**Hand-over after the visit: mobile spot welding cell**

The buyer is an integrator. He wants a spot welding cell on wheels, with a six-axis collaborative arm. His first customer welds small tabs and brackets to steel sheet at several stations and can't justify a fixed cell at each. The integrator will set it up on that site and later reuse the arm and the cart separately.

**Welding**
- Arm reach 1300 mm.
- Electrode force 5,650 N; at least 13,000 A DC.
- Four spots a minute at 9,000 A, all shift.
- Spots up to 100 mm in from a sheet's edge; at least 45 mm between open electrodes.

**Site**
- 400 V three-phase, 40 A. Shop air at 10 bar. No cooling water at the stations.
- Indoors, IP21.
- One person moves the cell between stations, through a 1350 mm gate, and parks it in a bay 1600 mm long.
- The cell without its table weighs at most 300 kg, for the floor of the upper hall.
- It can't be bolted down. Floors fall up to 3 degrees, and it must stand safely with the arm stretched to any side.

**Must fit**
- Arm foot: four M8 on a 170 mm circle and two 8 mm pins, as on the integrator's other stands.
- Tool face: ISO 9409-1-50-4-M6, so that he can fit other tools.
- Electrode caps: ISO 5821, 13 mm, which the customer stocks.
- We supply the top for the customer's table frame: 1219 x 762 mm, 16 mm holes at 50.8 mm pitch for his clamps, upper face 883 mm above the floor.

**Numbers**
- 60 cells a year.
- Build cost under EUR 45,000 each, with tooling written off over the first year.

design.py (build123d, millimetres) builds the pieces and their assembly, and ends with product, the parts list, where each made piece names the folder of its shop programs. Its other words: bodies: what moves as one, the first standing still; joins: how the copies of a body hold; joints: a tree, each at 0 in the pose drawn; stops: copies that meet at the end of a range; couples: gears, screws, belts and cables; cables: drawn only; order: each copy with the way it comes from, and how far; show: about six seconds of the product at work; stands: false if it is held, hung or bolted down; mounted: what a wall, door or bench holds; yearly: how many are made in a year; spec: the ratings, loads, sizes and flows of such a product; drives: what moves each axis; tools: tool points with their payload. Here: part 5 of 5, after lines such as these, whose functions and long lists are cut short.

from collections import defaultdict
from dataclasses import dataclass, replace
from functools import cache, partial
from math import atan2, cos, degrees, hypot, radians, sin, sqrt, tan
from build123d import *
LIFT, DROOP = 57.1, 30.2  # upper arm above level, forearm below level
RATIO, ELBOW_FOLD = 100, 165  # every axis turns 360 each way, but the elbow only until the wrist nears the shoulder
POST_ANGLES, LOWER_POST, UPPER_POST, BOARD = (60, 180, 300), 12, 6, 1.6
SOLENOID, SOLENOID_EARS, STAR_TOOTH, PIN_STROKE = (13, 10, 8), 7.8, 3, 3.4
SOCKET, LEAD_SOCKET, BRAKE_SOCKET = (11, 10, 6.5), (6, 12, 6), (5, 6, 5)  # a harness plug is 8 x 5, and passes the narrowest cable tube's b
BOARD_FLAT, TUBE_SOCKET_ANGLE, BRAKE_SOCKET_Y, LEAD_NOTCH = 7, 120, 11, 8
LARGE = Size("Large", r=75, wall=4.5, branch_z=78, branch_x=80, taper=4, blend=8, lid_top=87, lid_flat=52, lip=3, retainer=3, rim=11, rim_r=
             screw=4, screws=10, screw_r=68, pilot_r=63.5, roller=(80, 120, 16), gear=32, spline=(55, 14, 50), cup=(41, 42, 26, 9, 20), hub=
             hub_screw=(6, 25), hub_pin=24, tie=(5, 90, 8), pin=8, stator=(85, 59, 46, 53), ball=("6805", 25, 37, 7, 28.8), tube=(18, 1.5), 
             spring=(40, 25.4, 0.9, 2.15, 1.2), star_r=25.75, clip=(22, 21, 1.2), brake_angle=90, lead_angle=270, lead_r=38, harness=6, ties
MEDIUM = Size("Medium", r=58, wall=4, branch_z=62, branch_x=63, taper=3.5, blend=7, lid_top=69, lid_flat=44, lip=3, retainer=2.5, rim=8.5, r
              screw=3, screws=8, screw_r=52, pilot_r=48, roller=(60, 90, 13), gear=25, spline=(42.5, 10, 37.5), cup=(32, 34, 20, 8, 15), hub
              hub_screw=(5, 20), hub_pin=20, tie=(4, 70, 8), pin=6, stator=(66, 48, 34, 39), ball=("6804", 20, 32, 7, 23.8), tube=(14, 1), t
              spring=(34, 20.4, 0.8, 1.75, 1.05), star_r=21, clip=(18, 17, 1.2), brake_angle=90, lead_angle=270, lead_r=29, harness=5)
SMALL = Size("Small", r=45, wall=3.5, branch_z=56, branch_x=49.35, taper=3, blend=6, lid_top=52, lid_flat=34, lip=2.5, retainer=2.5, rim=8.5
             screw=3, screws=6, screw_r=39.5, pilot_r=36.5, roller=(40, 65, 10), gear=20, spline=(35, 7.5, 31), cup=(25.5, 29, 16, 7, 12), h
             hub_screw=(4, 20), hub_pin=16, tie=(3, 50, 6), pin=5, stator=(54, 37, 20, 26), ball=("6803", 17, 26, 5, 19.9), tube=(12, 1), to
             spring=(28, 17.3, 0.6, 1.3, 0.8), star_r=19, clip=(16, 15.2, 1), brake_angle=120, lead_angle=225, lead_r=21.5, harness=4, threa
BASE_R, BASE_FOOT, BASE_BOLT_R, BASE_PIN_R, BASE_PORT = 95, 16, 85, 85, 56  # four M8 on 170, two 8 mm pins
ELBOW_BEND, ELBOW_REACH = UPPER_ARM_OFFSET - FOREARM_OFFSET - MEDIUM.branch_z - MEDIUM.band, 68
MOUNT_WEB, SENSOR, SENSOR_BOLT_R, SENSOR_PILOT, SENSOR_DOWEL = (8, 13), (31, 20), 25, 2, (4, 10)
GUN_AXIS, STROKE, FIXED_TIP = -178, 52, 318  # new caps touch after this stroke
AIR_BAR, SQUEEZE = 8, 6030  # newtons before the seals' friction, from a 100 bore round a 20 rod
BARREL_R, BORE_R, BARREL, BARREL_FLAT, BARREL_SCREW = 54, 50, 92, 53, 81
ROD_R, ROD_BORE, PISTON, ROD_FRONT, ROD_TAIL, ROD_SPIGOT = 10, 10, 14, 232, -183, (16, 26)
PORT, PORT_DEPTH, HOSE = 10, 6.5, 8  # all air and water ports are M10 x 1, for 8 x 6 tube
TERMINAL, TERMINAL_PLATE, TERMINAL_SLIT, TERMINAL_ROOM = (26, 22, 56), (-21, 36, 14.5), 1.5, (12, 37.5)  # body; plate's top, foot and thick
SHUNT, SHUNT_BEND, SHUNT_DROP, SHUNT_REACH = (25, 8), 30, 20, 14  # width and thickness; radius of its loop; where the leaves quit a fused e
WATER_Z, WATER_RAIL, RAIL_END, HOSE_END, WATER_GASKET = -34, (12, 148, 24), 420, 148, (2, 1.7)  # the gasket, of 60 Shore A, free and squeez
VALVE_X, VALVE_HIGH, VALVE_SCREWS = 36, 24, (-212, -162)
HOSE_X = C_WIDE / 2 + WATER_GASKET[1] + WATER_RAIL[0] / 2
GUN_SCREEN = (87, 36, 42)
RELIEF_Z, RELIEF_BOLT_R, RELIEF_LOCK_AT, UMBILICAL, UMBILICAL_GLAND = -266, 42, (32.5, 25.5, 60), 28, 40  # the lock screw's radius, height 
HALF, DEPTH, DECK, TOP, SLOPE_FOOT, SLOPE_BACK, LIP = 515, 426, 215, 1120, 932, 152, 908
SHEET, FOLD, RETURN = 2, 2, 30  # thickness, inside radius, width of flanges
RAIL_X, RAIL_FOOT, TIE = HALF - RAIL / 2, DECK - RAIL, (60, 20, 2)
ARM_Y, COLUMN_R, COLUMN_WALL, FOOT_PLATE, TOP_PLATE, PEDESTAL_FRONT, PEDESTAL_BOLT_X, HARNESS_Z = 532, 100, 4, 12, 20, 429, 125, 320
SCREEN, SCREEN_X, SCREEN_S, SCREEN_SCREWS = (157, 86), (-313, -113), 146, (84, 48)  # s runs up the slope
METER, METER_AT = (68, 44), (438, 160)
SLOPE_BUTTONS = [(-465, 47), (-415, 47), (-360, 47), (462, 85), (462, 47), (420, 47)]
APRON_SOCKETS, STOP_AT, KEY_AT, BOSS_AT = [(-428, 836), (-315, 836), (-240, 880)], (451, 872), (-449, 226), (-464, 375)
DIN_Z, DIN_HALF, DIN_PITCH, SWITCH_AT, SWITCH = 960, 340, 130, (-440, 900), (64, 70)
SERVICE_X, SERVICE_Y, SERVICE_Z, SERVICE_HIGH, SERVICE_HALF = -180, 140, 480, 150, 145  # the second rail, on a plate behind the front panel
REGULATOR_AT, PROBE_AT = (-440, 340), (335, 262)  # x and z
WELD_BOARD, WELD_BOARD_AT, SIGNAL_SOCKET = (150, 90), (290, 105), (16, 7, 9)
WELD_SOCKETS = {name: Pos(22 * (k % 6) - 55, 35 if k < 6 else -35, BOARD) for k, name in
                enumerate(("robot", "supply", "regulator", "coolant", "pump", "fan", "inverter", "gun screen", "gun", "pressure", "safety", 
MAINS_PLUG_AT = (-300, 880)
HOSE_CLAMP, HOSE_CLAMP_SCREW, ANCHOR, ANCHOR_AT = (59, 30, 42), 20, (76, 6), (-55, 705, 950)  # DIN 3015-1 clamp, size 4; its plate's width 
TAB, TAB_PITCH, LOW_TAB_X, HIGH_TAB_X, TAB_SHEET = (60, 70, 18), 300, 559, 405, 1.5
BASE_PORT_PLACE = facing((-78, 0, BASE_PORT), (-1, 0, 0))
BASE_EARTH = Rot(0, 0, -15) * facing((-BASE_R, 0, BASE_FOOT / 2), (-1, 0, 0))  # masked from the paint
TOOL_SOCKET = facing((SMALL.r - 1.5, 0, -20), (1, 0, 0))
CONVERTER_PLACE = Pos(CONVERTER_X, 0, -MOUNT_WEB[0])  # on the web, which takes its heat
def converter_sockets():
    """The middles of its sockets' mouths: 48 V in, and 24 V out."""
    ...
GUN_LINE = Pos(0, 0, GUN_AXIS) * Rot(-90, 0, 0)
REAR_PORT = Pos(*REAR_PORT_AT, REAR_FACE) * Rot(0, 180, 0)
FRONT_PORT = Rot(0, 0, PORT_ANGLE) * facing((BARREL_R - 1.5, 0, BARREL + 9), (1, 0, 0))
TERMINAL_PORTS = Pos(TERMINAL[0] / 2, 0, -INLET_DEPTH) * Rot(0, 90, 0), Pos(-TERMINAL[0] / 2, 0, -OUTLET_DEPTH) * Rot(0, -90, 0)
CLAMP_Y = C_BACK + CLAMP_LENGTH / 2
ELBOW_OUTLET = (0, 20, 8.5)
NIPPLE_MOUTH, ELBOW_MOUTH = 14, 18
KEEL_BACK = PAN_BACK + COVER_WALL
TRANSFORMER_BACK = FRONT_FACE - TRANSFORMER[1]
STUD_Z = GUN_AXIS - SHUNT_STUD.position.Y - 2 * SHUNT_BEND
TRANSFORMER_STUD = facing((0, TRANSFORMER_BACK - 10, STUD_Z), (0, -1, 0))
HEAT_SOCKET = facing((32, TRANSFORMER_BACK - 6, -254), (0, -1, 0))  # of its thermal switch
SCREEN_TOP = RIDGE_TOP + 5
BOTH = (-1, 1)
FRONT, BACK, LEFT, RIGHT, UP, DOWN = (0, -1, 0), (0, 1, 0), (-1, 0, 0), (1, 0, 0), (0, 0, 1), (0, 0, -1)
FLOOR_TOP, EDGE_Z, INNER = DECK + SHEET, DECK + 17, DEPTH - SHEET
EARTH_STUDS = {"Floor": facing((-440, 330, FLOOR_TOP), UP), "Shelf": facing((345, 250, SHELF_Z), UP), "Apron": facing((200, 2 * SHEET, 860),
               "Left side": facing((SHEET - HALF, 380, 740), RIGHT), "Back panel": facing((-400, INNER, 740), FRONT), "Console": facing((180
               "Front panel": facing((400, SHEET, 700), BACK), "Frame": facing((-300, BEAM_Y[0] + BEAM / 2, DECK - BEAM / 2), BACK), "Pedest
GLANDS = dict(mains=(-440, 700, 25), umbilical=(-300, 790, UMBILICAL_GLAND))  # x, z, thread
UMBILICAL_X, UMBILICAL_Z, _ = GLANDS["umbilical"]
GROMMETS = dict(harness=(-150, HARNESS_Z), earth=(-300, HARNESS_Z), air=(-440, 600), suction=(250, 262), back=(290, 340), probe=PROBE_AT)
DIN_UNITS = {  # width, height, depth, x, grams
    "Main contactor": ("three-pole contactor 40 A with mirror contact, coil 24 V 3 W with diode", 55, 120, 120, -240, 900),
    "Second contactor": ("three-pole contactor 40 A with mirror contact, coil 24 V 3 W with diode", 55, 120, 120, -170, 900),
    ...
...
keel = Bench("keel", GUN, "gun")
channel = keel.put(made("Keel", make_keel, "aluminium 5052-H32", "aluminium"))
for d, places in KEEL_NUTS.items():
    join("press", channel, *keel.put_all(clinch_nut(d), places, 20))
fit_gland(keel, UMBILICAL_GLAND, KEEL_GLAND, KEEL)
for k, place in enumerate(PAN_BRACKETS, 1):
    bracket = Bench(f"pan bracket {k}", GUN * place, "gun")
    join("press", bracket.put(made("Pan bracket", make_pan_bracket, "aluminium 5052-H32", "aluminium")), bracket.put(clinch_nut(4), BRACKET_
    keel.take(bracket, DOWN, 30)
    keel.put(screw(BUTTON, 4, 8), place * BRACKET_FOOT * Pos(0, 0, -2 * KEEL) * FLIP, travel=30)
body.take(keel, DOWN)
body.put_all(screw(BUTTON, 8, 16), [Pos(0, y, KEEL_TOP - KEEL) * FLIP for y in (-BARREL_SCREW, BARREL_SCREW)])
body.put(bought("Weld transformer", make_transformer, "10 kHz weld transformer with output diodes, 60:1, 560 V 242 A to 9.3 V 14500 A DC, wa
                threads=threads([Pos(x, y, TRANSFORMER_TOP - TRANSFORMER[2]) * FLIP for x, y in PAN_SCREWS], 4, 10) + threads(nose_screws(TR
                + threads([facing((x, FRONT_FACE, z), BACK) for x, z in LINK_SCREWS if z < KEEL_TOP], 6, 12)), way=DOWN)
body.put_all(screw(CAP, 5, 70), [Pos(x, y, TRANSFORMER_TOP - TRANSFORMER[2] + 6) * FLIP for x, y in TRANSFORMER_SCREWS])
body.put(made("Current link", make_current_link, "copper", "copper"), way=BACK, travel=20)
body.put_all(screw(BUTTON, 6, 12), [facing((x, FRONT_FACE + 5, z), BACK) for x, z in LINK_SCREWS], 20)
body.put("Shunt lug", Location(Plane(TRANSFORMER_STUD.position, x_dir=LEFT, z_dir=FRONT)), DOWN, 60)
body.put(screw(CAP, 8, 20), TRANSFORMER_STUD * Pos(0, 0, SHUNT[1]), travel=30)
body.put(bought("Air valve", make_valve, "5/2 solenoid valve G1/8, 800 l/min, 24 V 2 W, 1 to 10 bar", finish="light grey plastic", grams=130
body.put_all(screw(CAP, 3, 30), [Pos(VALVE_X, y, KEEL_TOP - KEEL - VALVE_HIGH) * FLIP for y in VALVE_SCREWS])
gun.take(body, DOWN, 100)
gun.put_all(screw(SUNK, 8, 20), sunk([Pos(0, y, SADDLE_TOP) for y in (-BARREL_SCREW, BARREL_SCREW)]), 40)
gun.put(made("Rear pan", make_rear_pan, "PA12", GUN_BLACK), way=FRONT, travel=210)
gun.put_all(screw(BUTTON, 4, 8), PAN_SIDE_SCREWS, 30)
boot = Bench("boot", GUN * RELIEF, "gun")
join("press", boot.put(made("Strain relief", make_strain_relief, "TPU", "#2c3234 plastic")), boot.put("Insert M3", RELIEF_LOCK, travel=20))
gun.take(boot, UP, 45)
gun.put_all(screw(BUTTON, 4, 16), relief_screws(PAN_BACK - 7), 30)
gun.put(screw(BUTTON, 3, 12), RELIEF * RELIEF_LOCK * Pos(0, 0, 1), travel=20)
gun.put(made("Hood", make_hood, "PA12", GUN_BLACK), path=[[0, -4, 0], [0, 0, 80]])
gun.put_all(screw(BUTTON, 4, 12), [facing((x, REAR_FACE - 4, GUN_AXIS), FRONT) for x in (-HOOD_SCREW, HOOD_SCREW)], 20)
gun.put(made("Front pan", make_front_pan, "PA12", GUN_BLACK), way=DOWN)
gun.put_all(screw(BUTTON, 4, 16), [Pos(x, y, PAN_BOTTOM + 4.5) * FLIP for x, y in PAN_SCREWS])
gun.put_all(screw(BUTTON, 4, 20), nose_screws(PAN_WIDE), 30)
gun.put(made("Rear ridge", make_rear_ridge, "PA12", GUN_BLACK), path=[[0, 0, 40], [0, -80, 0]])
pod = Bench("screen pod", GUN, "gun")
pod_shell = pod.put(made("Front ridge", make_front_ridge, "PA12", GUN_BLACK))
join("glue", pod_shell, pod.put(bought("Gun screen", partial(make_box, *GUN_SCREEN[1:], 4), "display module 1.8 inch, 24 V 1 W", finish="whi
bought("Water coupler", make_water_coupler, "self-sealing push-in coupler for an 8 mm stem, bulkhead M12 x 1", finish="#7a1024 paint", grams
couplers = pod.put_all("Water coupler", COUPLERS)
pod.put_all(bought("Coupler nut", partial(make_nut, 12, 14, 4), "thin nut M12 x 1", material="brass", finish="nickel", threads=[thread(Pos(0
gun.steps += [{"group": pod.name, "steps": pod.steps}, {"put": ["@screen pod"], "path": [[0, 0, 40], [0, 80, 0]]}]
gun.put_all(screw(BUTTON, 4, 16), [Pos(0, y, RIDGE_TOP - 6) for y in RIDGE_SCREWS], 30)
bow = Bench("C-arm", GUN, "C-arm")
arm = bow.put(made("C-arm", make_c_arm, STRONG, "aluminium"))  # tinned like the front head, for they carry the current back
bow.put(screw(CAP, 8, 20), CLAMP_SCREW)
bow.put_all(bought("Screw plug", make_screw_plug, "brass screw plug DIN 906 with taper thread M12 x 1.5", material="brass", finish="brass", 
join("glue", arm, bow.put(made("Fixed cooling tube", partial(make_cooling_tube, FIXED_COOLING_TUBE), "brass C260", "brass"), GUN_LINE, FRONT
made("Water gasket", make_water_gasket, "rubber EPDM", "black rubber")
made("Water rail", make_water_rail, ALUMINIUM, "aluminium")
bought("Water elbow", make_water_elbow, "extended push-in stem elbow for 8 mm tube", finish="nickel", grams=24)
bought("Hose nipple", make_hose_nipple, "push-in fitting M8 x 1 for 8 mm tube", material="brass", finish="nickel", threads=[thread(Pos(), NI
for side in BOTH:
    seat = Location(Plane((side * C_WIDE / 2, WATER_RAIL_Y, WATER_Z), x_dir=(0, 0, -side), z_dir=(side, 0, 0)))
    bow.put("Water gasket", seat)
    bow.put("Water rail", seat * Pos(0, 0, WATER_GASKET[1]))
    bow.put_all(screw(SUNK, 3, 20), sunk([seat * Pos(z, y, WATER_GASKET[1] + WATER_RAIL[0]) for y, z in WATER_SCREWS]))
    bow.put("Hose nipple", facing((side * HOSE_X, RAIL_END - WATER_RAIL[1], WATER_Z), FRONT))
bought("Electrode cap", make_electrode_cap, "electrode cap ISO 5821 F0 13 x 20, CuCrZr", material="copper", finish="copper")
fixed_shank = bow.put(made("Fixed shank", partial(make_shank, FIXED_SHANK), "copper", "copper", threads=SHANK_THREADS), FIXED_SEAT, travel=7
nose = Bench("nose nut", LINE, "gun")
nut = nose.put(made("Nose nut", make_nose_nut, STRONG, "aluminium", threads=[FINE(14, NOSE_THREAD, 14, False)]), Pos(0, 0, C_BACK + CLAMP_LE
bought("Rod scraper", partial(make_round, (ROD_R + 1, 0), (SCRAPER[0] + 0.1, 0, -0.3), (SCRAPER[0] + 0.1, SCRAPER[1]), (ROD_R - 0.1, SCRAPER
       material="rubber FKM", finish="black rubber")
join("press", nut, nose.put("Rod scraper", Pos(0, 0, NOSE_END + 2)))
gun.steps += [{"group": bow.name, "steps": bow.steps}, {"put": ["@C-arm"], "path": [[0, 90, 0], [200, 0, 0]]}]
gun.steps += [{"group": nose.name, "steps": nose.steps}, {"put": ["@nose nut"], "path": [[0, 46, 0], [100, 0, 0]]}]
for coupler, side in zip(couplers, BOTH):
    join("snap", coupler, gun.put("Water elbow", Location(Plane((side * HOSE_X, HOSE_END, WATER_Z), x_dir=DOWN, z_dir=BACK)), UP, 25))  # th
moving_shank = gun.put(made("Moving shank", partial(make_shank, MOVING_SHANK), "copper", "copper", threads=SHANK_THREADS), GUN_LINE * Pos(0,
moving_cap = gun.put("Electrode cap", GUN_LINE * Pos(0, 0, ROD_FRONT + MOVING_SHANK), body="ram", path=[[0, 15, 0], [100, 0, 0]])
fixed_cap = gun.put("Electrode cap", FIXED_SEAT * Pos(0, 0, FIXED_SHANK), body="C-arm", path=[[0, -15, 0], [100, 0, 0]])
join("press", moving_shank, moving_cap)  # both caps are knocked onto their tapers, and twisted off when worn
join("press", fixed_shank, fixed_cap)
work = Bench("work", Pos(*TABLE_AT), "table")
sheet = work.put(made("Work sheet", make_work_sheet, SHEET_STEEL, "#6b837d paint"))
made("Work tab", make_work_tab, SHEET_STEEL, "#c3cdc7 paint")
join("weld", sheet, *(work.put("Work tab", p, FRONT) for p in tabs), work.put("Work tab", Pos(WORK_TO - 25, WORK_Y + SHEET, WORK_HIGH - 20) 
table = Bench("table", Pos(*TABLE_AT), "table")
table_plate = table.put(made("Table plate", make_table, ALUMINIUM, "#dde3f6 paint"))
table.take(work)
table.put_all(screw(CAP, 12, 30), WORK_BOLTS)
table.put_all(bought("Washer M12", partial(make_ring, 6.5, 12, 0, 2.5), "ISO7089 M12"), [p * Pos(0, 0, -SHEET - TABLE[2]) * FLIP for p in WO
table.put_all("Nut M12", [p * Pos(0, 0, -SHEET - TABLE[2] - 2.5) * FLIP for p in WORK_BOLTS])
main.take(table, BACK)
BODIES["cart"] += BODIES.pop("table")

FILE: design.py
# ---------------------------------------------------------------- axes
# Name, angle of the pose from the middle of the range, peak N m, degrees a second; True where the housing stands and the output turns.
# The ranges are the bare arm's; with the gun on, the controller's safety limits keep the wrists within half a turn each way, and the gun's tail on the work's side of the column
#   and within 1.5 m of the umbilical's clamp, so that the umbilical can't wind up or come taut
# The output encoder gives the angle within a turn. Each drive stores its count of turns, and the controller a copy; the brakes keep it true while the power is off.
for name, angle, peak, speed, output_turns in (("base", 0, 330, 120, False), ("shoulder", -LIFT, 330, 120, False), ("elbow", LIFT + DROOP, 170, 180, True),
                                               ("wrist 1", DROOP, 54, 180, True), ("wrist 2", 0, 54, 180, True), ("wrist 3", 0, 54, 180, True)):
    a = AXES[name]
    rated = min(GEAR_LIMIT[a["s"].gear], int(MOTORS[a["s"].name][0] * RATIO * GEAR_EFFICIENCY))
    on, moves = (a["link"], a["output_link"]) if output_turns else (a["output_link"], a["link"])
    line = {"type": "hinge", "at": list(a["at"].position), "axis": towards(a["at"], UP)}
    swing = ELBOW_FOLD if name == "elbow" else 360
    JOINTS.append({"name": name, "on": on, "moves": moves, "range": [-swing - angle, swing - angle], **line})
    JOINTS.append({"name": f"{name} rotor", "on": a["link"], "moves": f"{name} rotor", **line})
    JOINTS.append({"name": f"{name} brake slip", "on": f"{name} rotor", "moves": f"{name} brake star", "holds_by": a["clutch"], **line})
    JOINTS.append({"name": f"{name} brake pin", "type": "slide", "on": a["link"], "moves": f"{name} brake pin", "at": list(a["pin"].position), "axis": towards(a["pin"], UP),
                   "range": [0, PIN_STROKE], "holds_by": a["brake"]})  # the coil holds it in; without current its spring throws it between the star's teeth
    COUPLES.append({"follows": f"{name} rotor", "drive": name, "ratio": -RATIO if output_turns else RATIO, "between": a["gear"], "unit": True})
    DRIVES.append({"joint": name, "by": a["by"], "rated": rated, "peak": peak, "speed": speed, "brake": True})
JOINTS.append({"name": "electrode", "type": "slide", "on": "gun", "moves": "ram", "at": list(LINE.position), "axis": BACK, "range": [0, STROKE]})
JOINTS.append({"name": "swivel", "type": "hinge", "on": "gun", "moves": "C-arm", "at": list((LINE * Pos(0, 0, CLAMP_Y)).position), "axis": BACK, "holds_by": [arm, "Front head-1"]})
DRIVES.append({"joint": "electrode", "by": [barrel, piston], "rated": SQUEEZE, "peak": SQUEEZE, "speed": 150})

# ---------------------------------------------------------------- cables and hoses
# 400 V three-phase, 40 A: plug, gland, main switch, breaker with residual current trip; from there two contactors in series, the mains filter and the weld inverter with its capacitors.
#   The charge module bridges the second contactor through 47 ohm until the capacitors are full (1 s, 12 A), and empties them to 60 V in 4.1 s whenever the first one drops.
# Earth: the mains lead's goes to the back panel's stud and on to the earth block; from there each other panel, the frame and the pedestal have a wire to a stud of their own,
#   the arm's base one from the pedestal, and the gun one in the umbilical, whose braid is earthed too.
# 560 V, 242 A in pulses of 0.2 s from the 250 A inverter: two leads of 16 mm2 (44 A rms at most) to the 60:1 transformer.
#   9.3 V, 14500 A from there by shunt, terminal, rod, caps, C-arm, nose and current link.
# Rated duty: 0.9 kW of weld heat on the 1 kW radiator, which is one weld of 14500 A (27 kJ) in 30 s, or one of 9000 A (10 kJ) in 12 s. The weld board enforces it: it holds each weld back
#   until the mains current since the last one is down to 36 A rms (6 s after 14500 A, 2.3 s after 9000 A), and while the probe in the tank reads over 45 C (from 25 C, after some 25 or 60 such welds).
#   It starts none without coolant flow, air pressure, the regulator at its set point and the transformer's thermal switch closed; a broken lead reads as a fault.
# 400 V, 4 A: control breaker to the power supply and the control transformer. 230 V, 2.7 A: from that to the arm controller.
# 48 V, 15 A (40 A peak) and RS-485: arm controller, base connector, then from board to board through every hollow shaft. Each harness, in a PTFE braid against chafing, is threaded with its plugs on, and plugged in
#   under the lids. Each drive board has the bridge of its motor (22, 16 or 6 A peak, read both ways), the switch of its brake, and the inputs of both encoder heads.
#   The last one feeds the converter in the tool mount. The motor's leads lie still, in a glass-silk sleeve where they pass the rear flange.
#   What the motors give back as they lower or stop the arm goes into the controller's brake resistor (2.2 ohm, 100 W), which its chopper switches on at 52 V.
# 24 V, 2.5 A and RS-485: from that converter to the force sensor (1 W), and through it to the tool socket (2 A).
# 24 V, 10 A: power supply to the pump (5 A), the safety relay and the weld board, which switches the pump's run relay, fan (0.9 A) and air valve, sets and reads the force regulator, reads the coolant probe,
#   the flow switch on the pump, the pressure switch on the air set, the transformer's thermal switch and the start button, and talks to the arm controller on one bus, and to inverter, screens, meter and button module on the other. Each other button has its own input on that module.
#   The weld board takes 1.9 A, and its 3 A fuse guards the leads that leave it, whose thinnest cores are 0.25 mm2.
# Stop: both contacts of the button open the safety relay. At once it drops both contactors and the valve, and has the arm controller ramp the axes down;
#   0.5 s later it cuts the 48 V, and the brakes catch at rest (stop category 1). Only a power cut throws them in at speed.
# Water with inhibited glycol, 6 l/min at 6 bar: 4 l/min through transformer, moving electrode and C-arm, in bores of 4 or more and 8 x 6 hose (4.9 bar),
#   and beside it 2 l/min through the inverter's cold plate; both return by the radiator. While the C-arm's couplers are unplugged and shut, the pump's bypass holds the hoses to 7 bar.
# Air: air set (9 bar), force regulator (up to 8 bar) in the cabinet, umbilical, valve in the gun, both ends of the cylinder, in 8 x 6 tube. The gun opens and closes at 1.5 bar; once it is closed,
#   the regulator raises that to the job's squeeze, 750 N a bar.
WIRE, EARTH, WATER, AIR, WORLD = "black rubber", "#b5c92a plastic", "#14143c plastic", "#22282c plastic", Location()


def from_tube(name):
    """From the board's inner socket down the hollow shaft."""
    s, at, link, output_link = (AXES[name][k] for k in ("s", "at", "link", "output_link"))
    z, aside = s.board_z + BOARD + s.harness + 0.5, s.harness / 2 + 0.3 + s.tube[1] - s.tube[0] / 2
    return [(link, at * Rot(0, 0, TUBE_SOCKET_ANGLE), (3 * s.harness + 2.5, 0, z), (aside, 0, z), (aside, 0, z - 5 * s.harness)), (output_link, at, (0, 0, s.recess_z + 15))]


def to_branch(name):
    """From the branch's middle up past the board's flat to its outer socket."""
    s, at, link = (AXES[name][k] for k in ("s", "at", "link"))
    x, z = s.flat_x - 1, s.board_z + BOARD + SOCKET[2] / 2
    return [(link, at, (x + 3 * s.harness, 0, s.branch_z), (x + 3 * s.harness, 0, z), (x, 0, z))]


def backward(stretches):
    return [(body, at, *points[::-1]) for body, at, *points in stretches[::-1]]


cable(LARGE.harness, WIRE, *from_tube("base"), ("cart", ARM, (0, 0, BASE_PORT), (BASE_PORT_PLACE.position.X + 9, 0, BASE_PORT)))
ARM_CABLE_X, ARM_CABLE_Y = BASE_PORT_PLACE.position.X - 22, ARM_Y - 76
cable(9, WIRE, ("cart", WORLD, (ARM_CABLE_X, ARM_Y - 43, TOP + BASE_PORT), (ARM_CABLE_X, ARM_CABLE_Y, TOP + BASE_PORT), (ARM_CABLE_X, ARM_CABLE_Y, 1000), (GROMMETS["harness"][0], 475, 500),
                (GROMMETS["harness"][0], 475, HARNESS_Z), (GROMMETS["harness"][0], 254, HARNESS_Z)))
cable(LARGE.harness, WIRE, *from_tube("shoulder"), *to_branch("base"))
cable(MEDIUM.harness, WIRE, *backward(to_branch("shoulder")), *to_branch("elbow"))
cable(SMALL.harness, WIRE, *from_tube("elbow"), ("forearm", ELBOW, (0, 0, -ELBOW_BEND)), *to_branch("wrist 1"))
cable(SMALL.harness, WIRE, *from_tube("wrist 1"), *to_branch("wrist 2"))
cable(SMALL.harness, WIRE, *from_tube("wrist 2"), *to_branch("wrist 3"))
CONVERTER_IN, CONVERTER_OUT = (tuple((CONVERTER_PLACE * p).position) for p in converter_sockets())
cable(2.5, WIRE, *from_tube("wrist 3"), ("gun", MOUNT, (0, *CONVERTER_IN[1:]), CONVERTER_IN))
cable(2.5, WIRE, ("gun", MOUNT, CONVERTER_OUT, (6, *CONVERTER_OUT[1:]), (6, CONVERTER_OUT[1], -MOUNT_WEB[1])))
cable(2.5, WIRE, ("gun", MOUNT * TOOL_SOCKET, (0, 0, -4.5), (0, 0, SENSOR[0] - SMALL.r + 1.5)))
for a in AXES.values():
    s, r, z = a["s"], a["s"].star_r + 6.5, a["s"].board_z - LEAD_SOCKET[2] / 2
    cable(s.harness - 1, WIRE, (a["link"], a["at"] * Rot(0, 0, s.lead_angle), (0, s.lead_r, s.stator_foot + s.stator[3]), (0, s.lead_r, z), (s.lead_r, s.lead_r, z), (s.lead_r, LEAD_SOCKET[1] / 2, z)))
    polar = lambda angle, radius: (radius * cos(radians(angle)), radius * sin(radians(angle)), 6.5)
    start, up = (Rot(0, 0, s.brake_angle) * Pos(r + 1, -SOLENOID[1] / 2, 6.5)).position, LOWER_POST + BOARD + BRAKE_SOCKET[2] / 2
    cable(1.5, WIRE, (a["link"], a["at"] * Pos(0, 0, s.top), tuple(start), polar(s.brake_angle - 28, r + 1), polar(45, r), (s.flat_x - 5, BRAKE_SOCKET_Y, 6.5),
                      (s.flat_x + 4, BRAKE_SOCKET_Y, 6.5), (s.flat_x + 4, BRAKE_SOCKET_Y, up), (s.flat_x - 1, BRAKE_SOCKET_Y, up)))


def wire(d, *corners, finish=WIRE):
    cable(d, finish, ("cart", WORLD, *corners))


def terminal_of(name, side, dx=0, y=390):
    """The upper (1) or lower (-1) terminal of a unit on the rail, and the corner straight above or below it."""
    _, _, high, _, x, _ = DIN_UNITS[name]
    return (x + dx, y, DIN_Z + side * high / 2), (x + dx, y, DIN_Z + side * 105)


def service_terminal(name, side, dx=0, y=105):
    """The same on the service rail."""
    _, _, high, _, x, _ = SERVICE_UNITS[name]
    return (SERVICE_X + x + dx, y, SERVICE_Z + side * high / 2), (SERVICE_X + x + dx, y, SERVICE_Z + side * 98)


def up_to_board(name, x, z):
    """From under the shelf through its slot to a socket of the weld board."""
    return (x, 358, z), (x, 358, plug_of(name, 50)[1][2]), *plug_of(name, 50)[::-1]


def plug_of(name, rise=60):
    at = (WELD_BOARD_PLACE * WELD_SOCKETS[name] * Pos(0, 0, SIGNAL_SOCKET[2])).position
    return tuple(at), (at.X, at.Y, at.Z + rise)


def into_gland(dx, dz):
    x, z, _ = GLANDS["umbilical"]
    return (x + 2 * dx, 330, z + 2 * dz), (x + dx, DEPTH - 12, z + dz)


MAINS_X, MAINS_Z, _ = GLANDS["mains"]
wire(17, (*MAINS_PLUG_AT, 48), (MAINS_PLUG_AT[0], 760, 48), (MAINS_X + 60, 760, 500), (MAINS_X, 560, MAINS_Z), (MAINS_X, 365, MAINS_Z), (MAINS_X, 365, SWITCH_AT[1] - SWITCH[0] / 2))
wire(11, (SWITCH_AT[0], 390, SWITCH_AT[1] + SWITCH[0] / 2), (SWITCH_AT[0], 390, 990), (-470, 250, 990), (-470, 250, 535), (-330, 250, 535), (-280, 190, 578), *service_terminal("Main breaker", 1)[::-1])
wire(5, (MAINS_X + 10, DEPTH - 12, MAINS_Z + 4), (MAINS_X + 16, 385, MAINS_Z + 8), (-400, 400, 715), (-400, INNER - 3, 733), finish=EARTH)
EARTH_WAYS = {"Back panel": (-6, 415, [(-350, 415, 715)]), "Left side": (6, 415, [(-470, 380, 680), (-380, 415, 680)]), "Floor": (-6, 405, [(-470, 405, 300), (-470, 405, 660)]), "Shelf": (6, 405, [(290, 380, 760)]),
              "Front panel": (-6, 395, [(390, 200, 780)]), "Right side": (6, 395, [(400, 395, 800)]), "Apron": (-6, 385, [(200, 100, 860)]), "Console": (0, 390, [(190, 388, 1060)]),
              "Frame": (0, 400, [(-304, 520, HARNESS_Z), (-304, 385, HARNESS_Z), (-200, 385, 400), (190, 372, 500), (190, 372, 870)]), "Pedestal": (6, 385, [(-296, 500, HARNESS_Z), (-296, 375, HARNESS_Z), (-200, 372, 390), (245, 372, 490), (245, 372, 860)])}
for name, (dx, y, corners) in EARTH_WAYS.items():
    terminal = terminal_of("Earth block", 1 if name == "Console" else -1, dx, y)[0]
    wire(6 if name in ("Frame", "Pedestal") else 4, *(tuple((EARTH_STUDS[name] * Pos(7.5, 0, z)).position) for z in (2.5, 25)), *corners, (*terminal[:2], corners[-1][2]), terminal, finish=EARTH)
base_lug, foot_lug = ARM * BASE_EARTH, EARTH_STUDS["Pedestal"] * Pos(-7.5, 0, 2.5)
wire(6, tuple((base_lug * Pos(0, 0, 3)).position + (0, 0, -4)), tuple((base_lug * Pos(0, 0, 24)).position + (0, 0, -4)), tuple((base_lug * Pos(0, 0, 24)).position + (0, 0, -200)),
     tuple(foot_lug.position + (0, 0, 60)), tuple(foot_lug.position), finish=EARTH)
wire(11, *service_terminal("Main breaker", -1), (-240, 355, 382), terminal_of("Main contactor", -1, 0, 355)[0])
wire(11, *terminal_of("Main contactor", 1), *terminal_of("Second contactor", 1)[::-1])
wire(11, terminal_of("Second contactor", -1)[0], (-170, 390, 780), (-165, 300, 680), (-210, 300, 680))
wire(11, (-240, 258, 705), (-240, 258, 750), (-140, 258, 750))
wire(10, (-140, 130, 778), (-225, 130, 778))
for side in BOTH:
    wire(6, *terminal_of("Second contactor", side, 18, 365), *terminal_of("Charge module", side, -12, 365)[::-1])
wire(6, terminal_of("Charge module", -1, 12, 345)[0], (-88, 345, 850), (-260, 160, 850), (-260, 160, 780))
wire(7.5, (-140, 215, 780), (-308, 215, 800), *into_gland(-4, 7))
wire(7.5, (-140, 228, 780), (-292, 228, 800), *into_gland(4, 7))
wire(6.5, terminal_of("Earth block", -1, 0, 410)[0], (213, 410, 835), (-200, 290, 835), (-300, 270, 790), *into_gland(0, 0), finish=EARTH)
wire(6, *service_terminal("Main breaker", -1, 18), *service_terminal("Control breaker", -1)[::-1])
wire(6, *service_terminal("Control breaker", 1, 8), *service_terminal("Power supply", 1, -15)[::-1])
wire(6, *service_terminal("Control breaker", 1, -8), (-218, 160, 578), (300, 160, 578), (300, 160, 342))
wire(6, (240, 110, 342), (240, 110, 390), (110, 110, 390), (110, 110, 367))
wire(5, *service_terminal("Power supply", -1), (-110, 300, 382), (305, 300, 382), (305, 300, 327))
wire(5, *service_terminal("Power supply", 1, 20), (-90, 200, 595), *up_to_board("supply", 225, 595))
wire(4, *service_terminal("Power supply", 1, 8), (-102, 215, 595), (155, 358, 595), (155, 358, 830), *terminal_of("Safety relay", -1, 0, 350)[::-1])
for name, y in (("Main contactor", 330), ("Second contactor", 336), ("Charge module", 342)):
    wire(4, *terminal_of("Safety relay", 1, 0, y), *terminal_of(name, 1, 15, y)[::-1])
wire(4, (STOP_AT[0], 42, STOP_AT[1]), (STOP_AT[0], 80, STOP_AT[1]), *terminal_of("Safety relay", -1, 6)[::-1])
wire(4, terminal_of("Safety relay", -1, -6, 360)[0], (179, 360, 420), (110, 230, 420), (110, 230, 367))
wire(4, *terminal_of("Safety relay", -1, 0, 340), *plug_of("safety", 120)[::-1])
wire(5, *plug_of("pump"), (290, 360, 700), (290, 360, 400), (290, 310, 380), (290, 310, 327))
wire(4, *plug_of("fan"), (423, 200, 690), (423, 200, 528))
wire(5, *plug_of("gun", 190), (0, 310, 820), (-240, 290, 800), *into_gland(8, 0))
wire(5, *plug_of("inverter"), (160, 70, 703))
wire(5, *plug_of("robot", 90), (200, 360, 720), (200, 360, 440), (80, 200, 440), (80, 200, 367))
for k, (x, z) in enumerate(APRON_SOCKETS):
    wire(5, (x, 42, z), (x, 75, z), (-430, 110 + 20 * k, 790), (-430, 110 + 20 * k, 330), (-315, 110 + 20 * k, 330))
wire(3, (*BOSS_AT, TOP - 40), (*BOSS_AT, 1000), (-430, 180, 900), (-430, 180, 330), (-315, 180, 330))
PANEL_CHAIN = [on_slope(*METER_AT, FASCIA - 26), *(on_slope(x, SCREEN_S, -SHEET - 24) for x in SCREEN_X[::-1]), Pos(*KEY_AT, TOP - 40)]  # 24 V, bus, and the start button's own core
behind_panel = lambda place, dx: [tuple((place * Pos(dx, 0, z)).position) for z in (0, -18)]
wire(4, *plug_of("panel", 200), *terminal_of("Button module", -1, -20)[::-1])
wire(4, *terminal_of("Button module", 1), *behind_panel(PANEL_CHAIN[0], -4)[::-1])
for a, b in zip(PANEL_CHAIN, PANEL_CHAIN[1:]):
    wire(4, *behind_panel(a, 4), *behind_panel(b, -4)[::-1])
for k, (x, s) in enumerate(SLOPE_BUTTONS):
    terminal = terminal_of("Button module", -1, 7 * k - 8, 388)
    wire(3, *behind_panel(on_slope(x, s, FASCIA - 40), 0), (terminal[0][0], 200, 880 - 4 * k), (*terminal[0][:2], 880 - 4 * k), terminal[0])
wire(3, *plug_of("gun screen", 180), (0, 318, 812), (-236, 296, 806), *into_gland(9, 4))
wire(3, (-445, 445, 555), (-445, 445, 600), (-445, 345, 600), (-445, 345, 550), (262, 345, 550), (262, 345, 720), *plug_of("pressure", 77)[::-1])
wire(4, (-425, 385, 390), (-425, 385, 525), (-425, 340, 525), (240, 340, 525), *up_to_board("regulator", 272, 525))
wire(3, (PROBE_AT[0], 444, PROBE_AT[1]), (PROBE_AT[0], 390, PROBE_AT[1]), *up_to_board("coolant", 281, 420))
wire(HOSE, (-437, 475, 555), (-437, 475, 600), (-437, 395, 600), (-437, 395, 390), finish=AIR)
wire(HOSE, (-455, 374, 320), (-455, 310, 320), (-455, 310, 700), (-370, 270, 785), *into_gland(-8, 0), finish=AIR)
wire(12, (250, 464, 262), (250, 345, 262), finish=WATER)
wire(HOSE, (240, 220, 327), (240, 220, 420), (240, 360, 480), (240, 360, 770), (-220, 295, 770), *into_gland(4, -7), finish=WATER)
wire(HOSE, (RAIL_X, 290, 547), (RAIL_X, 290, 810), (-200, 285, 810), (-290, 275, 776), *into_gland(-4, -7), finish=WATER)
wire(HOSE, (260, 240, 327), (260, 240, 450), (-60, 360, 450), (-60, 360, 645), (-60, 275, 645), finish=WATER)
wire(HOSE, (100, 275, 645), (100, 320, 645), (RAIL_X, 320, 645), (RAIL_X, 320, 547), finish=WATER)
wire(HOSE, (443, 350, 340), (290, 350, 340), (290, 464, 340), finish=WATER)

# The umbilical lies still from its gland to the clamp on the column, which takes its pull. From there 1.8 m hang free to the gun's tail; the arm itself is bare.
# Its cores lie in a 24 bore, under an earthed braid: two primary leads of 16 mm2, an earth of 10 mm2, two water hoses, air, and the signals.
GLAND_END = KEEL_BACK + 12
cable(UMBILICAL, WIRE, ("cart", WORLD, (UMBILICAL_X, DEPTH - 12, UMBILICAL_Z), (UMBILICAL_X, 545, UMBILICAL_Z)),
      ("cart", Pos(*ANCHOR_AT), (0, -80, 0), (0, 110, 0), (0, 110, -680)), ("gun", GUN, (-80, -465, -1140), (0, -465, RELIEF_Z), (0, GLAND_END, RELIEF_Z)))
core = lambda dx, dz: [(dx, GLAND_END, RELIEF_Z + dz), (dx, GLAND_END + 10, RELIEF_Z + dz)]
up_the_nose = lambda side: [(side * 47.5, 123.5, -286), (side * 47.5, 123.5, -243), (side * 34, 123.5, -200), (side * 34, 123.5, -176), (side * HOSE_X, HOSE_END, -138), (side * HOSE_X, HOSE_END, SCREEN_TOP - 15)]
outlet = lambda place: tuple((place * Pos(ELBOW_OUTLET)).position)
INLET, OUTLET, AIR_IN = *(outlet(GUN_LINE * Pos(0, 0, ROD_TAIL) * p) for p in TERMINAL_PORTS), outlet(GUN_LINE * REAR_PORT)
for d, finish, start, z in ((7.5, WIRE, (-4, 7), -252), (7.5, WIRE, (-8, 0), -262), (6.5, EARTH, (0, 0), -272)):
    cable(d, finish, ("gun", GUN, *core(*start), (-35, -232, z), (-35, TRANSFORMER_BACK, z)))
SHUNT_START, SHUNT_FOOT = ROD_TAIL - TERMINAL_PLATE[2] - SHUNT_REACH, STUD_Z - SHUNT_DROP
SHUNT_TOP, SHUNT_BACK = SHUNT_FOOT + 2 * SHUNT_BEND, SHUNT_START - SHUNT_BEND - 2
cable(SHUNT[1], "copper", ("ram", GUN, (0, SHUNT_START, SHUNT_TOP), (0, SHUNT_BACK, SHUNT_TOP), (0, SHUNT_BACK, SHUNT_FOOT)), ("gun", GUN, (0, TRANSFORMER_STUD.position.Y - SHUNT_REACH, SHUNT_FOOT)), radius=SHUNT_BEND)
cable(HOSE, WATER, ("gun", GUN, *core(-4, -7), (-28, -230, -296), (-28, TRANSFORMER_BACK, -296)))
cable(HOSE, WATER, ("gun", GUN, (INLET[0], TRANSFORMER_BACK, -298)), ("ram", GUN, (*INLET[:2], -298), INLET))
cable(HOSE, WATER, ("ram", GUN, OUTLET, (*OUTLET[:2], -286)), ("gun", GUN, (-47.5, -105, -286), *up_the_nose(-1)))
cable(HOSE, WATER, ("gun", GUN, *core(4, -7), (33, -224, -297), (47.5, -180, -294), *up_the_nose(1)))
for side in BOTH:  # the elbows are unplugged to swing the C-arm round
    cable(HOSE, "#1414e0 plastic", ("gun", GUN, (side * HOSE_X, HOSE_END + ELBOW_MOUTH - 12, WATER_Z)), ("C-arm", GUN, (side * HOSE_X, RAIL_END - WATER_RAIL[1] - 2, WATER_Z)))
cable(HOSE, AIR, ("gun", GUN, *core(8, 0), (VALVE_X, -237, -282.5), (VALVE_X, -202, -282.5), (VALVE_X, -202, -258)))
cable(HOSE, AIR, ("gun", GUN, (VALVE_X, -174, -258), (VALVE_X, -174, -285), (21, AIR_IN[1], -285), (21, AIR_IN[1], -228), (*AIR_IN[:2], -209), AIR_IN))
cable(HOSE, AIR, ("gun", GUN, (VALVE_X, -188, -258), (VALVE_X, -188, -284), (47.5, -130, -275), (47.5, BARREL + 9, -275)), ("gun", LINE * FRONT_PORT, (0, 0, 21.5), (0, 0, 2)))
cable(3, WIRE, ("gun", GUN, *core(3, 8), (VALVE_X + 9, -235, -268), (VALVE_X + 9, -160, -268), (VALVE_X, -143, -268), (VALVE_X, -143, -258)))
cable(3, WIRE, ("gun", GUN, *core(9, 5), (VALVE_X - 7, -245, -263), (VALVE_X - 7, -125, -263), tuple((HEAT_SOCKET * Pos(0, 0, 14)).position), tuple(HEAT_SOCKET.position)))
cable(3, WIRE, ("gun", GUN, *core(-9, 5), (-44, -236, -266), (-48, -210, -272), (-48, 100, -272), (-48, 100, -226), (-45, 121, -212), (-41, 121, -200), (-40, 121, -165), (-10, 122, -130), (0, 118, -114), (0, GUN_SCREEN[0], -112), (0, GUN_SCREEN[0], SCREEN_TOP - 4)))

# ---------------------------------------------------------------- the job: two spot welds of 9000 A on the flanges of the upper tabs, the second with the gun leant 12 degrees
# Taught angles of the six axes: above the sheet, astride it, and with the fixed cap touching.
SPOTS = (((2.83, 8.98, 3.48, 12.46, 0, -2.83), (2.83, 13.63, 3.87, 17.5, 0, -2.83), (2.89, 12.77, 5.72, 18.49, 0, -2.89)),
         ((-26.34, 9.11, 5.69, 9.41, 10.74, 26.85), (-26.34, 13.94, 5.88, 14.43, 10.74, 26.85), (-26.86, 13.12, 7.74, 15.37, 10.69, 27.37)))


def go(angles, seconds, electrode=0):
    return {"move": {**dict(zip(AXES, angles)), "electrode": electrode}, "seconds": seconds}


def weld(above, astride, touching):
    return go(above, 1), go(astride, 0.4), go(touching, 0.5, STROKE - SHEET - TAB_SHEET - 0.1), go(astride, 0.4), go(above, 0.3)

@cache
def shape(name):
    return MAKERS[name]()


def copies(name):
    return [shape(name).moved(place) for place in PLACES[name]]


if __name__ == "__main__":
    assembly = Compound(children=[
        *copies("Rail"),  # Rail
        *copies("Front tie"),  # Front tie
        *copies("Cross beam"),  # Cross beam
        *copies("Weld bush M8"),  # Weld bush M8
        *copies("Crush sleeve"),  # Crush sleeve
        *copies("Leg"),  # Leg
        *copies("Weld bush M10"),  # Weld bush M10
        *copies("Cap screw M10x16"),  # Cap screw M10x16
        *copies("Caster stem"),  # Caster stem
        *copies("Caster fork"),  # Caster fork
        *copies("Caster wheel"),  # Caster wheel
        *copies("Caster plate"),  # Caster plate
        *copies("Lock nut M12"),  # Lock nut M12
        *copies("Earth stud"),  # Earth stud
        *copies("Earth lug"),  # Earth lug
        *copies("Nut M6"),  # Nut M6
        *copies("Floor"),  # Floor
        *copies("Clinch nut M5"),  # Clinch nut M5
        *copies("Button screw M8x12"),  # Button screw M8x12
        *copies("Arm controller"),  # Arm controller
        *copies("Cap screw M5x10"),  # Cap screw M5x10
        *copies("Coolant pump"),  # Coolant pump
        *copies("Control transformer"),  # Control transformer
        *copies("Shelf"),  # Shelf
        *copies("Weld inverter"),  # Weld inverter
        *copies("Capacitor bank"),  # Capacitor bank
        *copies("Mains filter"),  # Mains filter
        *copies("Clinch nut M3"),  # Clinch nut M3
        *copies("Standoff M3x12"),  # Standoff M3x12
        *copies("Weld board"),  # Weld board
        *copies("Signal socket"),  # Signal socket
        *copies("Button screw M3x6"),  # Button screw M3x6
        *copies("Service plate"),  # Service plate
        *copies("Service rail"),  # Service rail
        *copies("Button screw M5x8"),  # Button screw M5x8
        *copies("Main breaker"),  # Main breaker
        *copies("Control breaker"),  # Control breaker
        *copies("Power supply"),  # Power supply
        *copies("Radiator"),  # Radiator
        *copies("Fan"),  # Fan
        *copies("Cap screw M4x50"),  # Cap screw M4x50
        *copies("Cap screw M4x10"),  # Cap screw M4x10
        *copies("Apron"),  # Apron
        *copies("Clinch nut M6"),  # Clinch nut M6
        *copies("Panel socket"),  # Panel socket
        *copies("Ring nut M22"),  # Ring nut M22
        *copies("Stop button"),  # Stop button
        *copies("Right side"),  # Right side
        *copies("Grille"),  # Grille
        *copies("Left side"),  # Left side
        *copies("Back panel"),  # Back panel
        *copies("DIN rail"),  # DIN rail
        *copies("Main contactor"),  # Main contactor
        *copies("Second contactor"),  # Second contactor
        *copies("Charge module"),  # Charge module
        *copies("Safety relay"),  # Safety relay
        *copies("Earth block"),  # Earth block
        *copies("Button module"),  # Button module
        *copies("Air set"),  # Air set
        *copies("Force regulator"),  # Force regulator
        *copies("Main switch"),  # Main switch
        *copies("Switch plate"),  # Switch plate
        *copies("Switch handle"),  # Switch handle
        *copies("Gland M25"),  # Gland M25
        *copies("Gland nut M25"),  # Gland nut M25
        *copies("Gland M40"),  # Gland M40
        *copies("Gland nut M40"),  # Gland nut M40
        *copies("Grommet"),  # Grommet
        *copies("Right handle"),  # Right handle
        *copies("Handle sleeve"),  # Handle sleeve
        *copies("Left handle"),  # Left handle
        *copies("Handle strut"),  # Handle strut
        *copies("Handle stub"),  # Handle stub
        *copies("Front plate"),  # Front plate
        *copies("Side plate"),  # Side plate
        *copies("Button screw M6x12"),  # Button screw M6x12
        *copies("Button screw M6x8"),  # Button screw M6x8
        *copies("Handle plug"),  # Handle plug
        *copies("Console"),  # Console
        *copies("Touchscreen"),  # Touchscreen
        *copies("Countersunk screw M2.5x8"),  # Countersunk screw M2.5x8
        *copies("Fascia"),  # Fascia
        *copies("Push button"),  # Push button
        *copies("Panel meter"),  # Panel meter
        *copies("Start button"),  # Start button
        *copies("Antenna"),  # Antenna
        *copies("Antenna boss"),  # Antenna boss
        *copies("Insert M3"),  # Insert M3
        *copies("Button screw M3x8"),  # Button screw M3x8
        *copies("Front panel"),  # Front panel
        *copies("Recessed pull"),  # Recessed pull
        *copies("Panel screw"),  # Panel screw
        *copies("Tank tray"),  # Tank tray
        *copies("Coolant tank"),  # Coolant tank
        *copies("Coolant probe"),  # Coolant probe
        *copies("Sight glass"),  # Sight glass
        *copies("Tank cover"),  # Tank cover
        *copies("Pedestal foot"),  # Pedestal foot
        *copies("Column"),  # Column
        *copies("Pedestal top"),  # Pedestal top
        *copies("Umbilical anchor"),  # Umbilical anchor
        *copies("Cap screw M12x110"),  # Cap screw M12x110
        *copies("Umbilical clamp"),  # Umbilical clamp
        *copies("Cap screw M6x50"),  # Cap screw M6x50
        *copies("Mains plug"),  # Mains plug
        *copies("Dowel pin 8x18"),  # Dowel pin 8x18
        *copies("Arm base"),  # Arm base
        *copies("Cap screw M8x30"),  # Cap screw M8x30
        *copies("Base connector"),  # Base connector
        *copies("Large rotor shaft"),  # Large rotor shaft
        *copies("Large rotor"),  # Large rotor
        *copies("Bearing 6805 inner ring"),  # Bearing 6805 inner ring
        *copies("Bearing 6805 outer ring"),  # Bearing 6805 outer ring
        *copies("Large motor case"),  # Large motor case
        *copies("Large stator"),  # Large stator
        *copies("Large wave washer"),  # Large wave washer
        *copies("Large rear flange"),  # Large rear flange
        *copies("Large wave generator"),  # Large wave generator
        *copies("Large shaft seal"),  # Large shaft seal
        *copies("Large brake washer"),  # Large brake washer
        *copies("Large brake star"),  # Large brake star
        *copies("Large disc spring"),  # Large disc spring
        *copies("Large motor code ring"),  # Large motor code ring
        *copies("Large circlip"),  # Large circlip
        *copies("Large drive board"),  # Large drive board
        *copies("Harness socket"),  # Harness socket
        *copies("Motor socket"),  # Motor socket
        *copies("Brake socket"),  # Brake socket
        *copies("Encoder head"),  # Encoder head
        *copies("Large tube bush"),  # Large tube bush
        *copies("Large gear case"),  # Large gear case
        *copies("Diamond pin 5x16"),  # Diamond pin 5x16
        *copies("Large roller outer ring"),  # Large roller outer ring
        *copies("Large roller inner ring"),  # Large roller inner ring
        *copies("Large output hub"),  # Large output hub
        *copies("Large cable tube"),  # Large cable tube
        *copies("Large flexspline"),  # Large flexspline
        *copies("Large circular spline"),  # Large circular spline
        *copies("Cap screw M5x90"),  # Cap screw M5x90
        *copies("Brake solenoid"),  # Brake solenoid
        *copies("Brake pin"),  # Brake pin
        *copies("Cap screw M2.5x6"),  # Cap screw M2.5x6
        *copies("Large output code ring"),  # Large output code ring
        *copies("Standoff M3x6"),  # Standoff M3x6
        *copies("Large output flange"),  # Large output flange
        *copies("Large slide ring"),  # Large slide ring
        *copies("Large housing"),  # Large housing
        *copies("Diamond pin 5x10.5"),  # Diamond pin 5x10.5
        *copies("Large retainer"),  # Large retainer
        *copies("Cap screw M4x16"),  # Cap screw M4x16
        *copies("Spring pin 6x24"),  # Spring pin 6x24
        *copies("Cap screw M6x25"),  # Cap screw M6x25
        *copies("Countersunk screw M4x10"),  # Countersunk screw M4x10
        *copies("Large flat ring"),  # Large flat ring
        *copies("Upper arm tube"),  # Upper arm tube
        *copies("Upper arm foot"),  # Upper arm foot
        *copies("Upper arm head"),  # Upper arm head
        *copies("Medium rotor shaft"),  # Medium rotor shaft
        *copies("Medium rotor"),  # Medium rotor
        *copies("Bearing 6804 inner ring"),  # Bearing 6804 inner ring
        *copies("Bearing 6804 outer ring"),  # Bearing 6804 outer ring
        *copies("Medium motor case"),  # Medium motor case
        *copies("Medium stator"),  # Medium stator
        *copies("Medium wave washer"),  # Medium wave washer
        *copies("Medium rear flange"),  # Medium rear flange
        *copies("Medium wave generator"),  # Medium wave generator
        *copies("Medium shaft seal"),  # Medium shaft seal
        *copies("Medium brake washer"),  # Medium brake washer
        *copies("Medium brake star"),  # Medium brake star
        *copies("Medium disc spring"),  # Medium disc spring
        *copies("Medium motor code ring"),  # Medium motor code ring
        *copies("Medium circlip"),  # Medium circlip
        *copies("Medium drive board"),  # Medium drive board
        *copies("Medium tube bush"),  # Medium tube bush
        *copies("Medium gear case"),  # Medium gear case
        *copies("Diamond pin 4x12"),  # Diamond pin 4x12
        *copies("Medium roller outer ring"),  # Medium roller outer ring
        *copies("Medium roller inner ring"),  # Medium roller inner ring
        *copies("Medium output hub"),  # Medium output hub
        *copies("Medium cable tube"),  # Medium cable tube
        *copies("Medium flexspline"),  # Medium flexspline
        *copies("Medium circular spline"),  # Medium circular spline
        *copies("Cap screw M4x70"),  # Cap screw M4x70
        *copies("Medium output code ring"),  # Medium output code ring
        *copies("Medium output flange"),  # Medium output flange
        *copies("Medium slide ring"),  # Medium slide ring
        *copies("Medium housing"),  # Medium housing
        *copies("Diamond pin 4x8.5"),  # Diamond pin 4x8.5
        *copies("Medium retainer"),  # Medium retainer
        *copies("Cap screw M3x12"),  # Cap screw M3x12
        *copies("Spring pin 5x20"),  # Spring pin 5x20

        *copies("Cap screw M5x20"),  # Cap screw M5x20
        *copies("Countersunk screw M3x8"),  # Countersunk screw M3x8
        *copies("Medium flat ring"),  # Medium flat ring
        *copies("Elbow"),  # Elbow
        *copies("Forearm tube"),  # Forearm tube
        *copies("Forearm root"),  # Forearm root
        *copies("Forearm end"),  # Forearm end
        *copies("Small rotor shaft"),  # Small rotor shaft
        *copies("Small rotor"),  # Small rotor
        *copies("Bearing 6803 inner ring"),  # Bearing 6803 inner ring
        *copies("Bearing 6803 outer ring"),  # Bearing 6803 outer ring
        *copies("Small motor case"),  # Small motor case
        *copies("Small stator"),  # Small stator
        *copies("Small wave washer"),  # Small wave washer
        *copies("Small rear flange"),  # Small rear flange
        *copies("Small wave generator"),  # Small wave generator
        *copies("Small shaft seal"),  # Small shaft seal
        *copies("Small brake washer"),  # Small brake washer
        *copies("Small brake star"),  # Small brake star
        *copies("Small disc spring"),  # Small disc spring
        *copies("Small motor code ring"),  # Small motor code ring
        *copies("Small circlip"),  # Small circlip
        *copies("Small drive board"),  # Small drive board
        *copies("Small tube bush"),  # Small tube bush
        *copies("Small gear case"),  # Small gear case
        *copies("Diamond pin 3x10"),  # Diamond pin 3x10
        *copies("Small roller outer ring"),  # Small roller outer ring
        *copies("Small roller inner ring"),  # Small roller inner ring
        *copies("Small output hub"),  # Small output hub
        *copies("Small cable tube"),  # Small cable tube
        *copies("Small flexspline"),  # Small flexspline
        *copies("Small circular spline"),  # Small circular spline
        *copies("Cap screw M3x50"),  # Cap screw M3x50
        *copies("Small output code ring"),  # Small output code ring
        *copies("Small output flange"),  # Small output flange
        *copies("Small slide ring"),  # Small slide ring
        *copies("Small housing"),  # Small housing
        *copies("Diamond pin 3x7.5"),  # Diamond pin 3x7.5
        *copies("Small retainer"),  # Small retainer
        *copies("Spring pin 4x16"),  # Spring pin 4x16
        *copies("Cap screw M4x20"),  # Cap screw M4x20
        *copies("Small flat ring"),  # Small flat ring
        *copies("Long wrist housing"),  # Long wrist housing
        *copies("Tool mount"),  # Tool mount
        *copies("Diamond pin 4x10"),  # Diamond pin 4x10
        *copies("Force sensor"),  # Force sensor
        *copies("Cap screw M5x12"),  # Cap screw M5x12
        *copies("Tool converter"),  # Tool converter
        *copies("Tool flange"),  # Tool flange
        *copies("Cap screw M4x12"),  # Cap screw M4x12
        *copies("Tool socket"),  # Tool socket
        *copies("Large lid gasket"),  # Large lid gasket
        *copies("Large lid"),  # Large lid
        *copies("Sealing washer"),  # Sealing washer
        *copies("Medium lid gasket"),  # Medium lid gasket
        *copies("Medium lid"),  # Medium lid
        *copies("Small lid gasket"),  # Small lid gasket
        *copies("Small lid"),  # Small lid
        *copies("Gun spacer"),  # Gun spacer
        *copies("Ceramic dowel"),  # Ceramic dowel
        *copies("Flange insulator"),  # Flange insulator
        *copies("Insulating bush"),  # Insulating bush
        *copies("Washer M6"),  # Washer M6
        *copies("Saddle"),  # Saddle
        *copies("Countersunk screw M6x20"),  # Countersunk screw M6x20
        *copies("Electrode rod"),  # Electrode rod
        *copies("Piston"),  # Piston
        *copies("Rod seal"),  # Rod seal
        *copies("Piston seal"),  # Piston seal
        *copies("Ring half"),  # Ring half
        *copies("Piston cap"),  # Piston cap
        *copies("Cap screw M5x16"),  # Cap screw M5x16
        *copies("Rear head"),  # Rear head
        *copies("Rod bush"),  # Rod bush
        *copies("Bush seal"),  # Bush seal
        *copies("Head seal"),  # Head seal
        *copies("Elbow fitting"),  # Elbow fitting
        *copies("Front head"),  # Front head
        *copies("Push fitting"),  # Push fitting
        *copies("Stop tube"),  # Stop tube
        *copies("Barrel"),  # Barrel
        *copies("Head screw"),  # Head screw
        *copies("Spigot seal"),  # Spigot seal
        *copies("Rod terminal"),  # Rod terminal
        *copies("Cooling tube"),  # Cooling tube
        *copies("Guide shoe"),  # Guide shoe
        *copies("Button screw M4x12"),  # Button screw M4x12
        *copies("Shunt lug"),  # Shunt lug
        *copies("Cap screw M8x20"),  # Cap screw M8x20
        *copies("Cap screw M5x25"),  # Cap screw M5x25
        *copies("Keel"),  # Keel
        *copies("Clinch nut M4"),  # Clinch nut M4
        *copies("Pan bracket"),  # Pan bracket
        *copies("Button screw M4x8"),  # Button screw M4x8
        *copies("Button screw M8x16"),  # Button screw M8x16
        *copies("Weld transformer"),  # Weld transformer
        *copies("Cap screw M5x70"),  # Cap screw M5x70
        *copies("Current link"),  # Current link
        *copies("Air valve"),  # Air valve
        *copies("Cap screw M3x30"),  # Cap screw M3x30
        *copies("Countersunk screw M8x20"),  # Countersunk screw M8x20
        *copies("Rear pan"),  # Rear pan
        *copies("Strain relief"),  # Strain relief
        *copies("Button screw M4x16"),  # Button screw M4x16
        *copies("Button screw M3x12"),  # Button screw M3x12
        *copies("Hood"),  # Hood
        *copies("Front pan"),  # Front pan
        *copies("Button screw M4x20"),  # Button screw M4x20
        *copies("Rear ridge"),  # Rear ridge
        *copies("Front ridge"),  # Front ridge
        *copies("Gun screen"),  # Gun screen
        *copies("Water coupler"),  # Water coupler
        *copies("Coupler nut"),  # Coupler nut
        *copies("C-arm"),  # C-arm
        *copies("Screw plug"),  # Screw plug
        *copies("Fixed cooling tube"),  # Fixed cooling tube
        *copies("Water gasket"),  # Water gasket
        *copies("Water rail"),  # Water rail
        *copies("Countersunk screw M3x20"),  # Countersunk screw M3x20
        *copies("Hose nipple"),  # Hose nipple
        *copies("Fixed shank"),  # Fixed shank
        *copies("Nose nut"),  # Nose nut
        *copies("Rod scraper"),  # Rod scraper
        *copies("Water elbow"),  # Water elbow
        *copies("Moving shank"),  # Moving shank
        *copies("Electrode cap"),  # Electrode cap
        *copies("Work sheet"),  # Work sheet
        *copies("Work tab"),  # Work tab
        *copies("Table plate"),  # Table plate
        *copies("Cap screw M12x30"),  # Cap screw M12x30
        *copies("Washer M12"),  # Washer M12
        *copies("Nut M12"),  # Nut M12
    ])

product = {
    "name": "Mobile spot welding cell with a six-axis collaborative arm",
    "yearly": 60,
    "pieces": {name: PIECES[name] for name in PLACES},
    "bodies": dict(BODIES),
    "joins": JOINS,
    "joints": JOINTS,
    "stops": [{"joint": "electrode", "at": STROKE, "between": [moving_cap, fixed_cap]}, {"joint": "electrode", "at": 0, "between": [piston, "Rear head-1"]}],
    "couples": COUPLES,
    "drives": DRIVES,
    "tools": [{"on": fixed_cap, "at": list((GUN * Pos(0, FIXED_TIP, GUN_AXIS)).position), "payload_kg": 0.5}],
    "cables": CABLES,
    "order": main.steps,
    "stands": False,
    "mounted": [table_plate],
    "show": [*weld(*SPOTS[0]), *weld(*SPOTS[1]), go((0,) * 6, 1)],
    "spec": {
        "grams": 298000,
        "volts": 400,
        "ip": 21,
        "mates": [["Tool flange-1", "PCD 50"], ["Arm base-1", "PCD 170"]],
        "flows": [{"of": "water", "bar": 6, "bore": 3.5, **{end: list((GUN * Pos(side * HOSE_X, RAIL_END - WATER_RAIL[1] - 8, WATER_Z)).position) for end, side in (("in", -1), ("out", 1))}},
                  {"of": "water", "bar": 6, "bore": 3.5, **{end: list((GUN * Pos(at) * Pos(0, 0, 12)).position) for end, at in (("in", INLET), ("out", OUTLET))}}],
        "loads": [{"in": barrel, "bar": AIR_BAR}, {"on": fixed_cap, "newtons": SQUEEZE, "way": BACK}],
    },
}
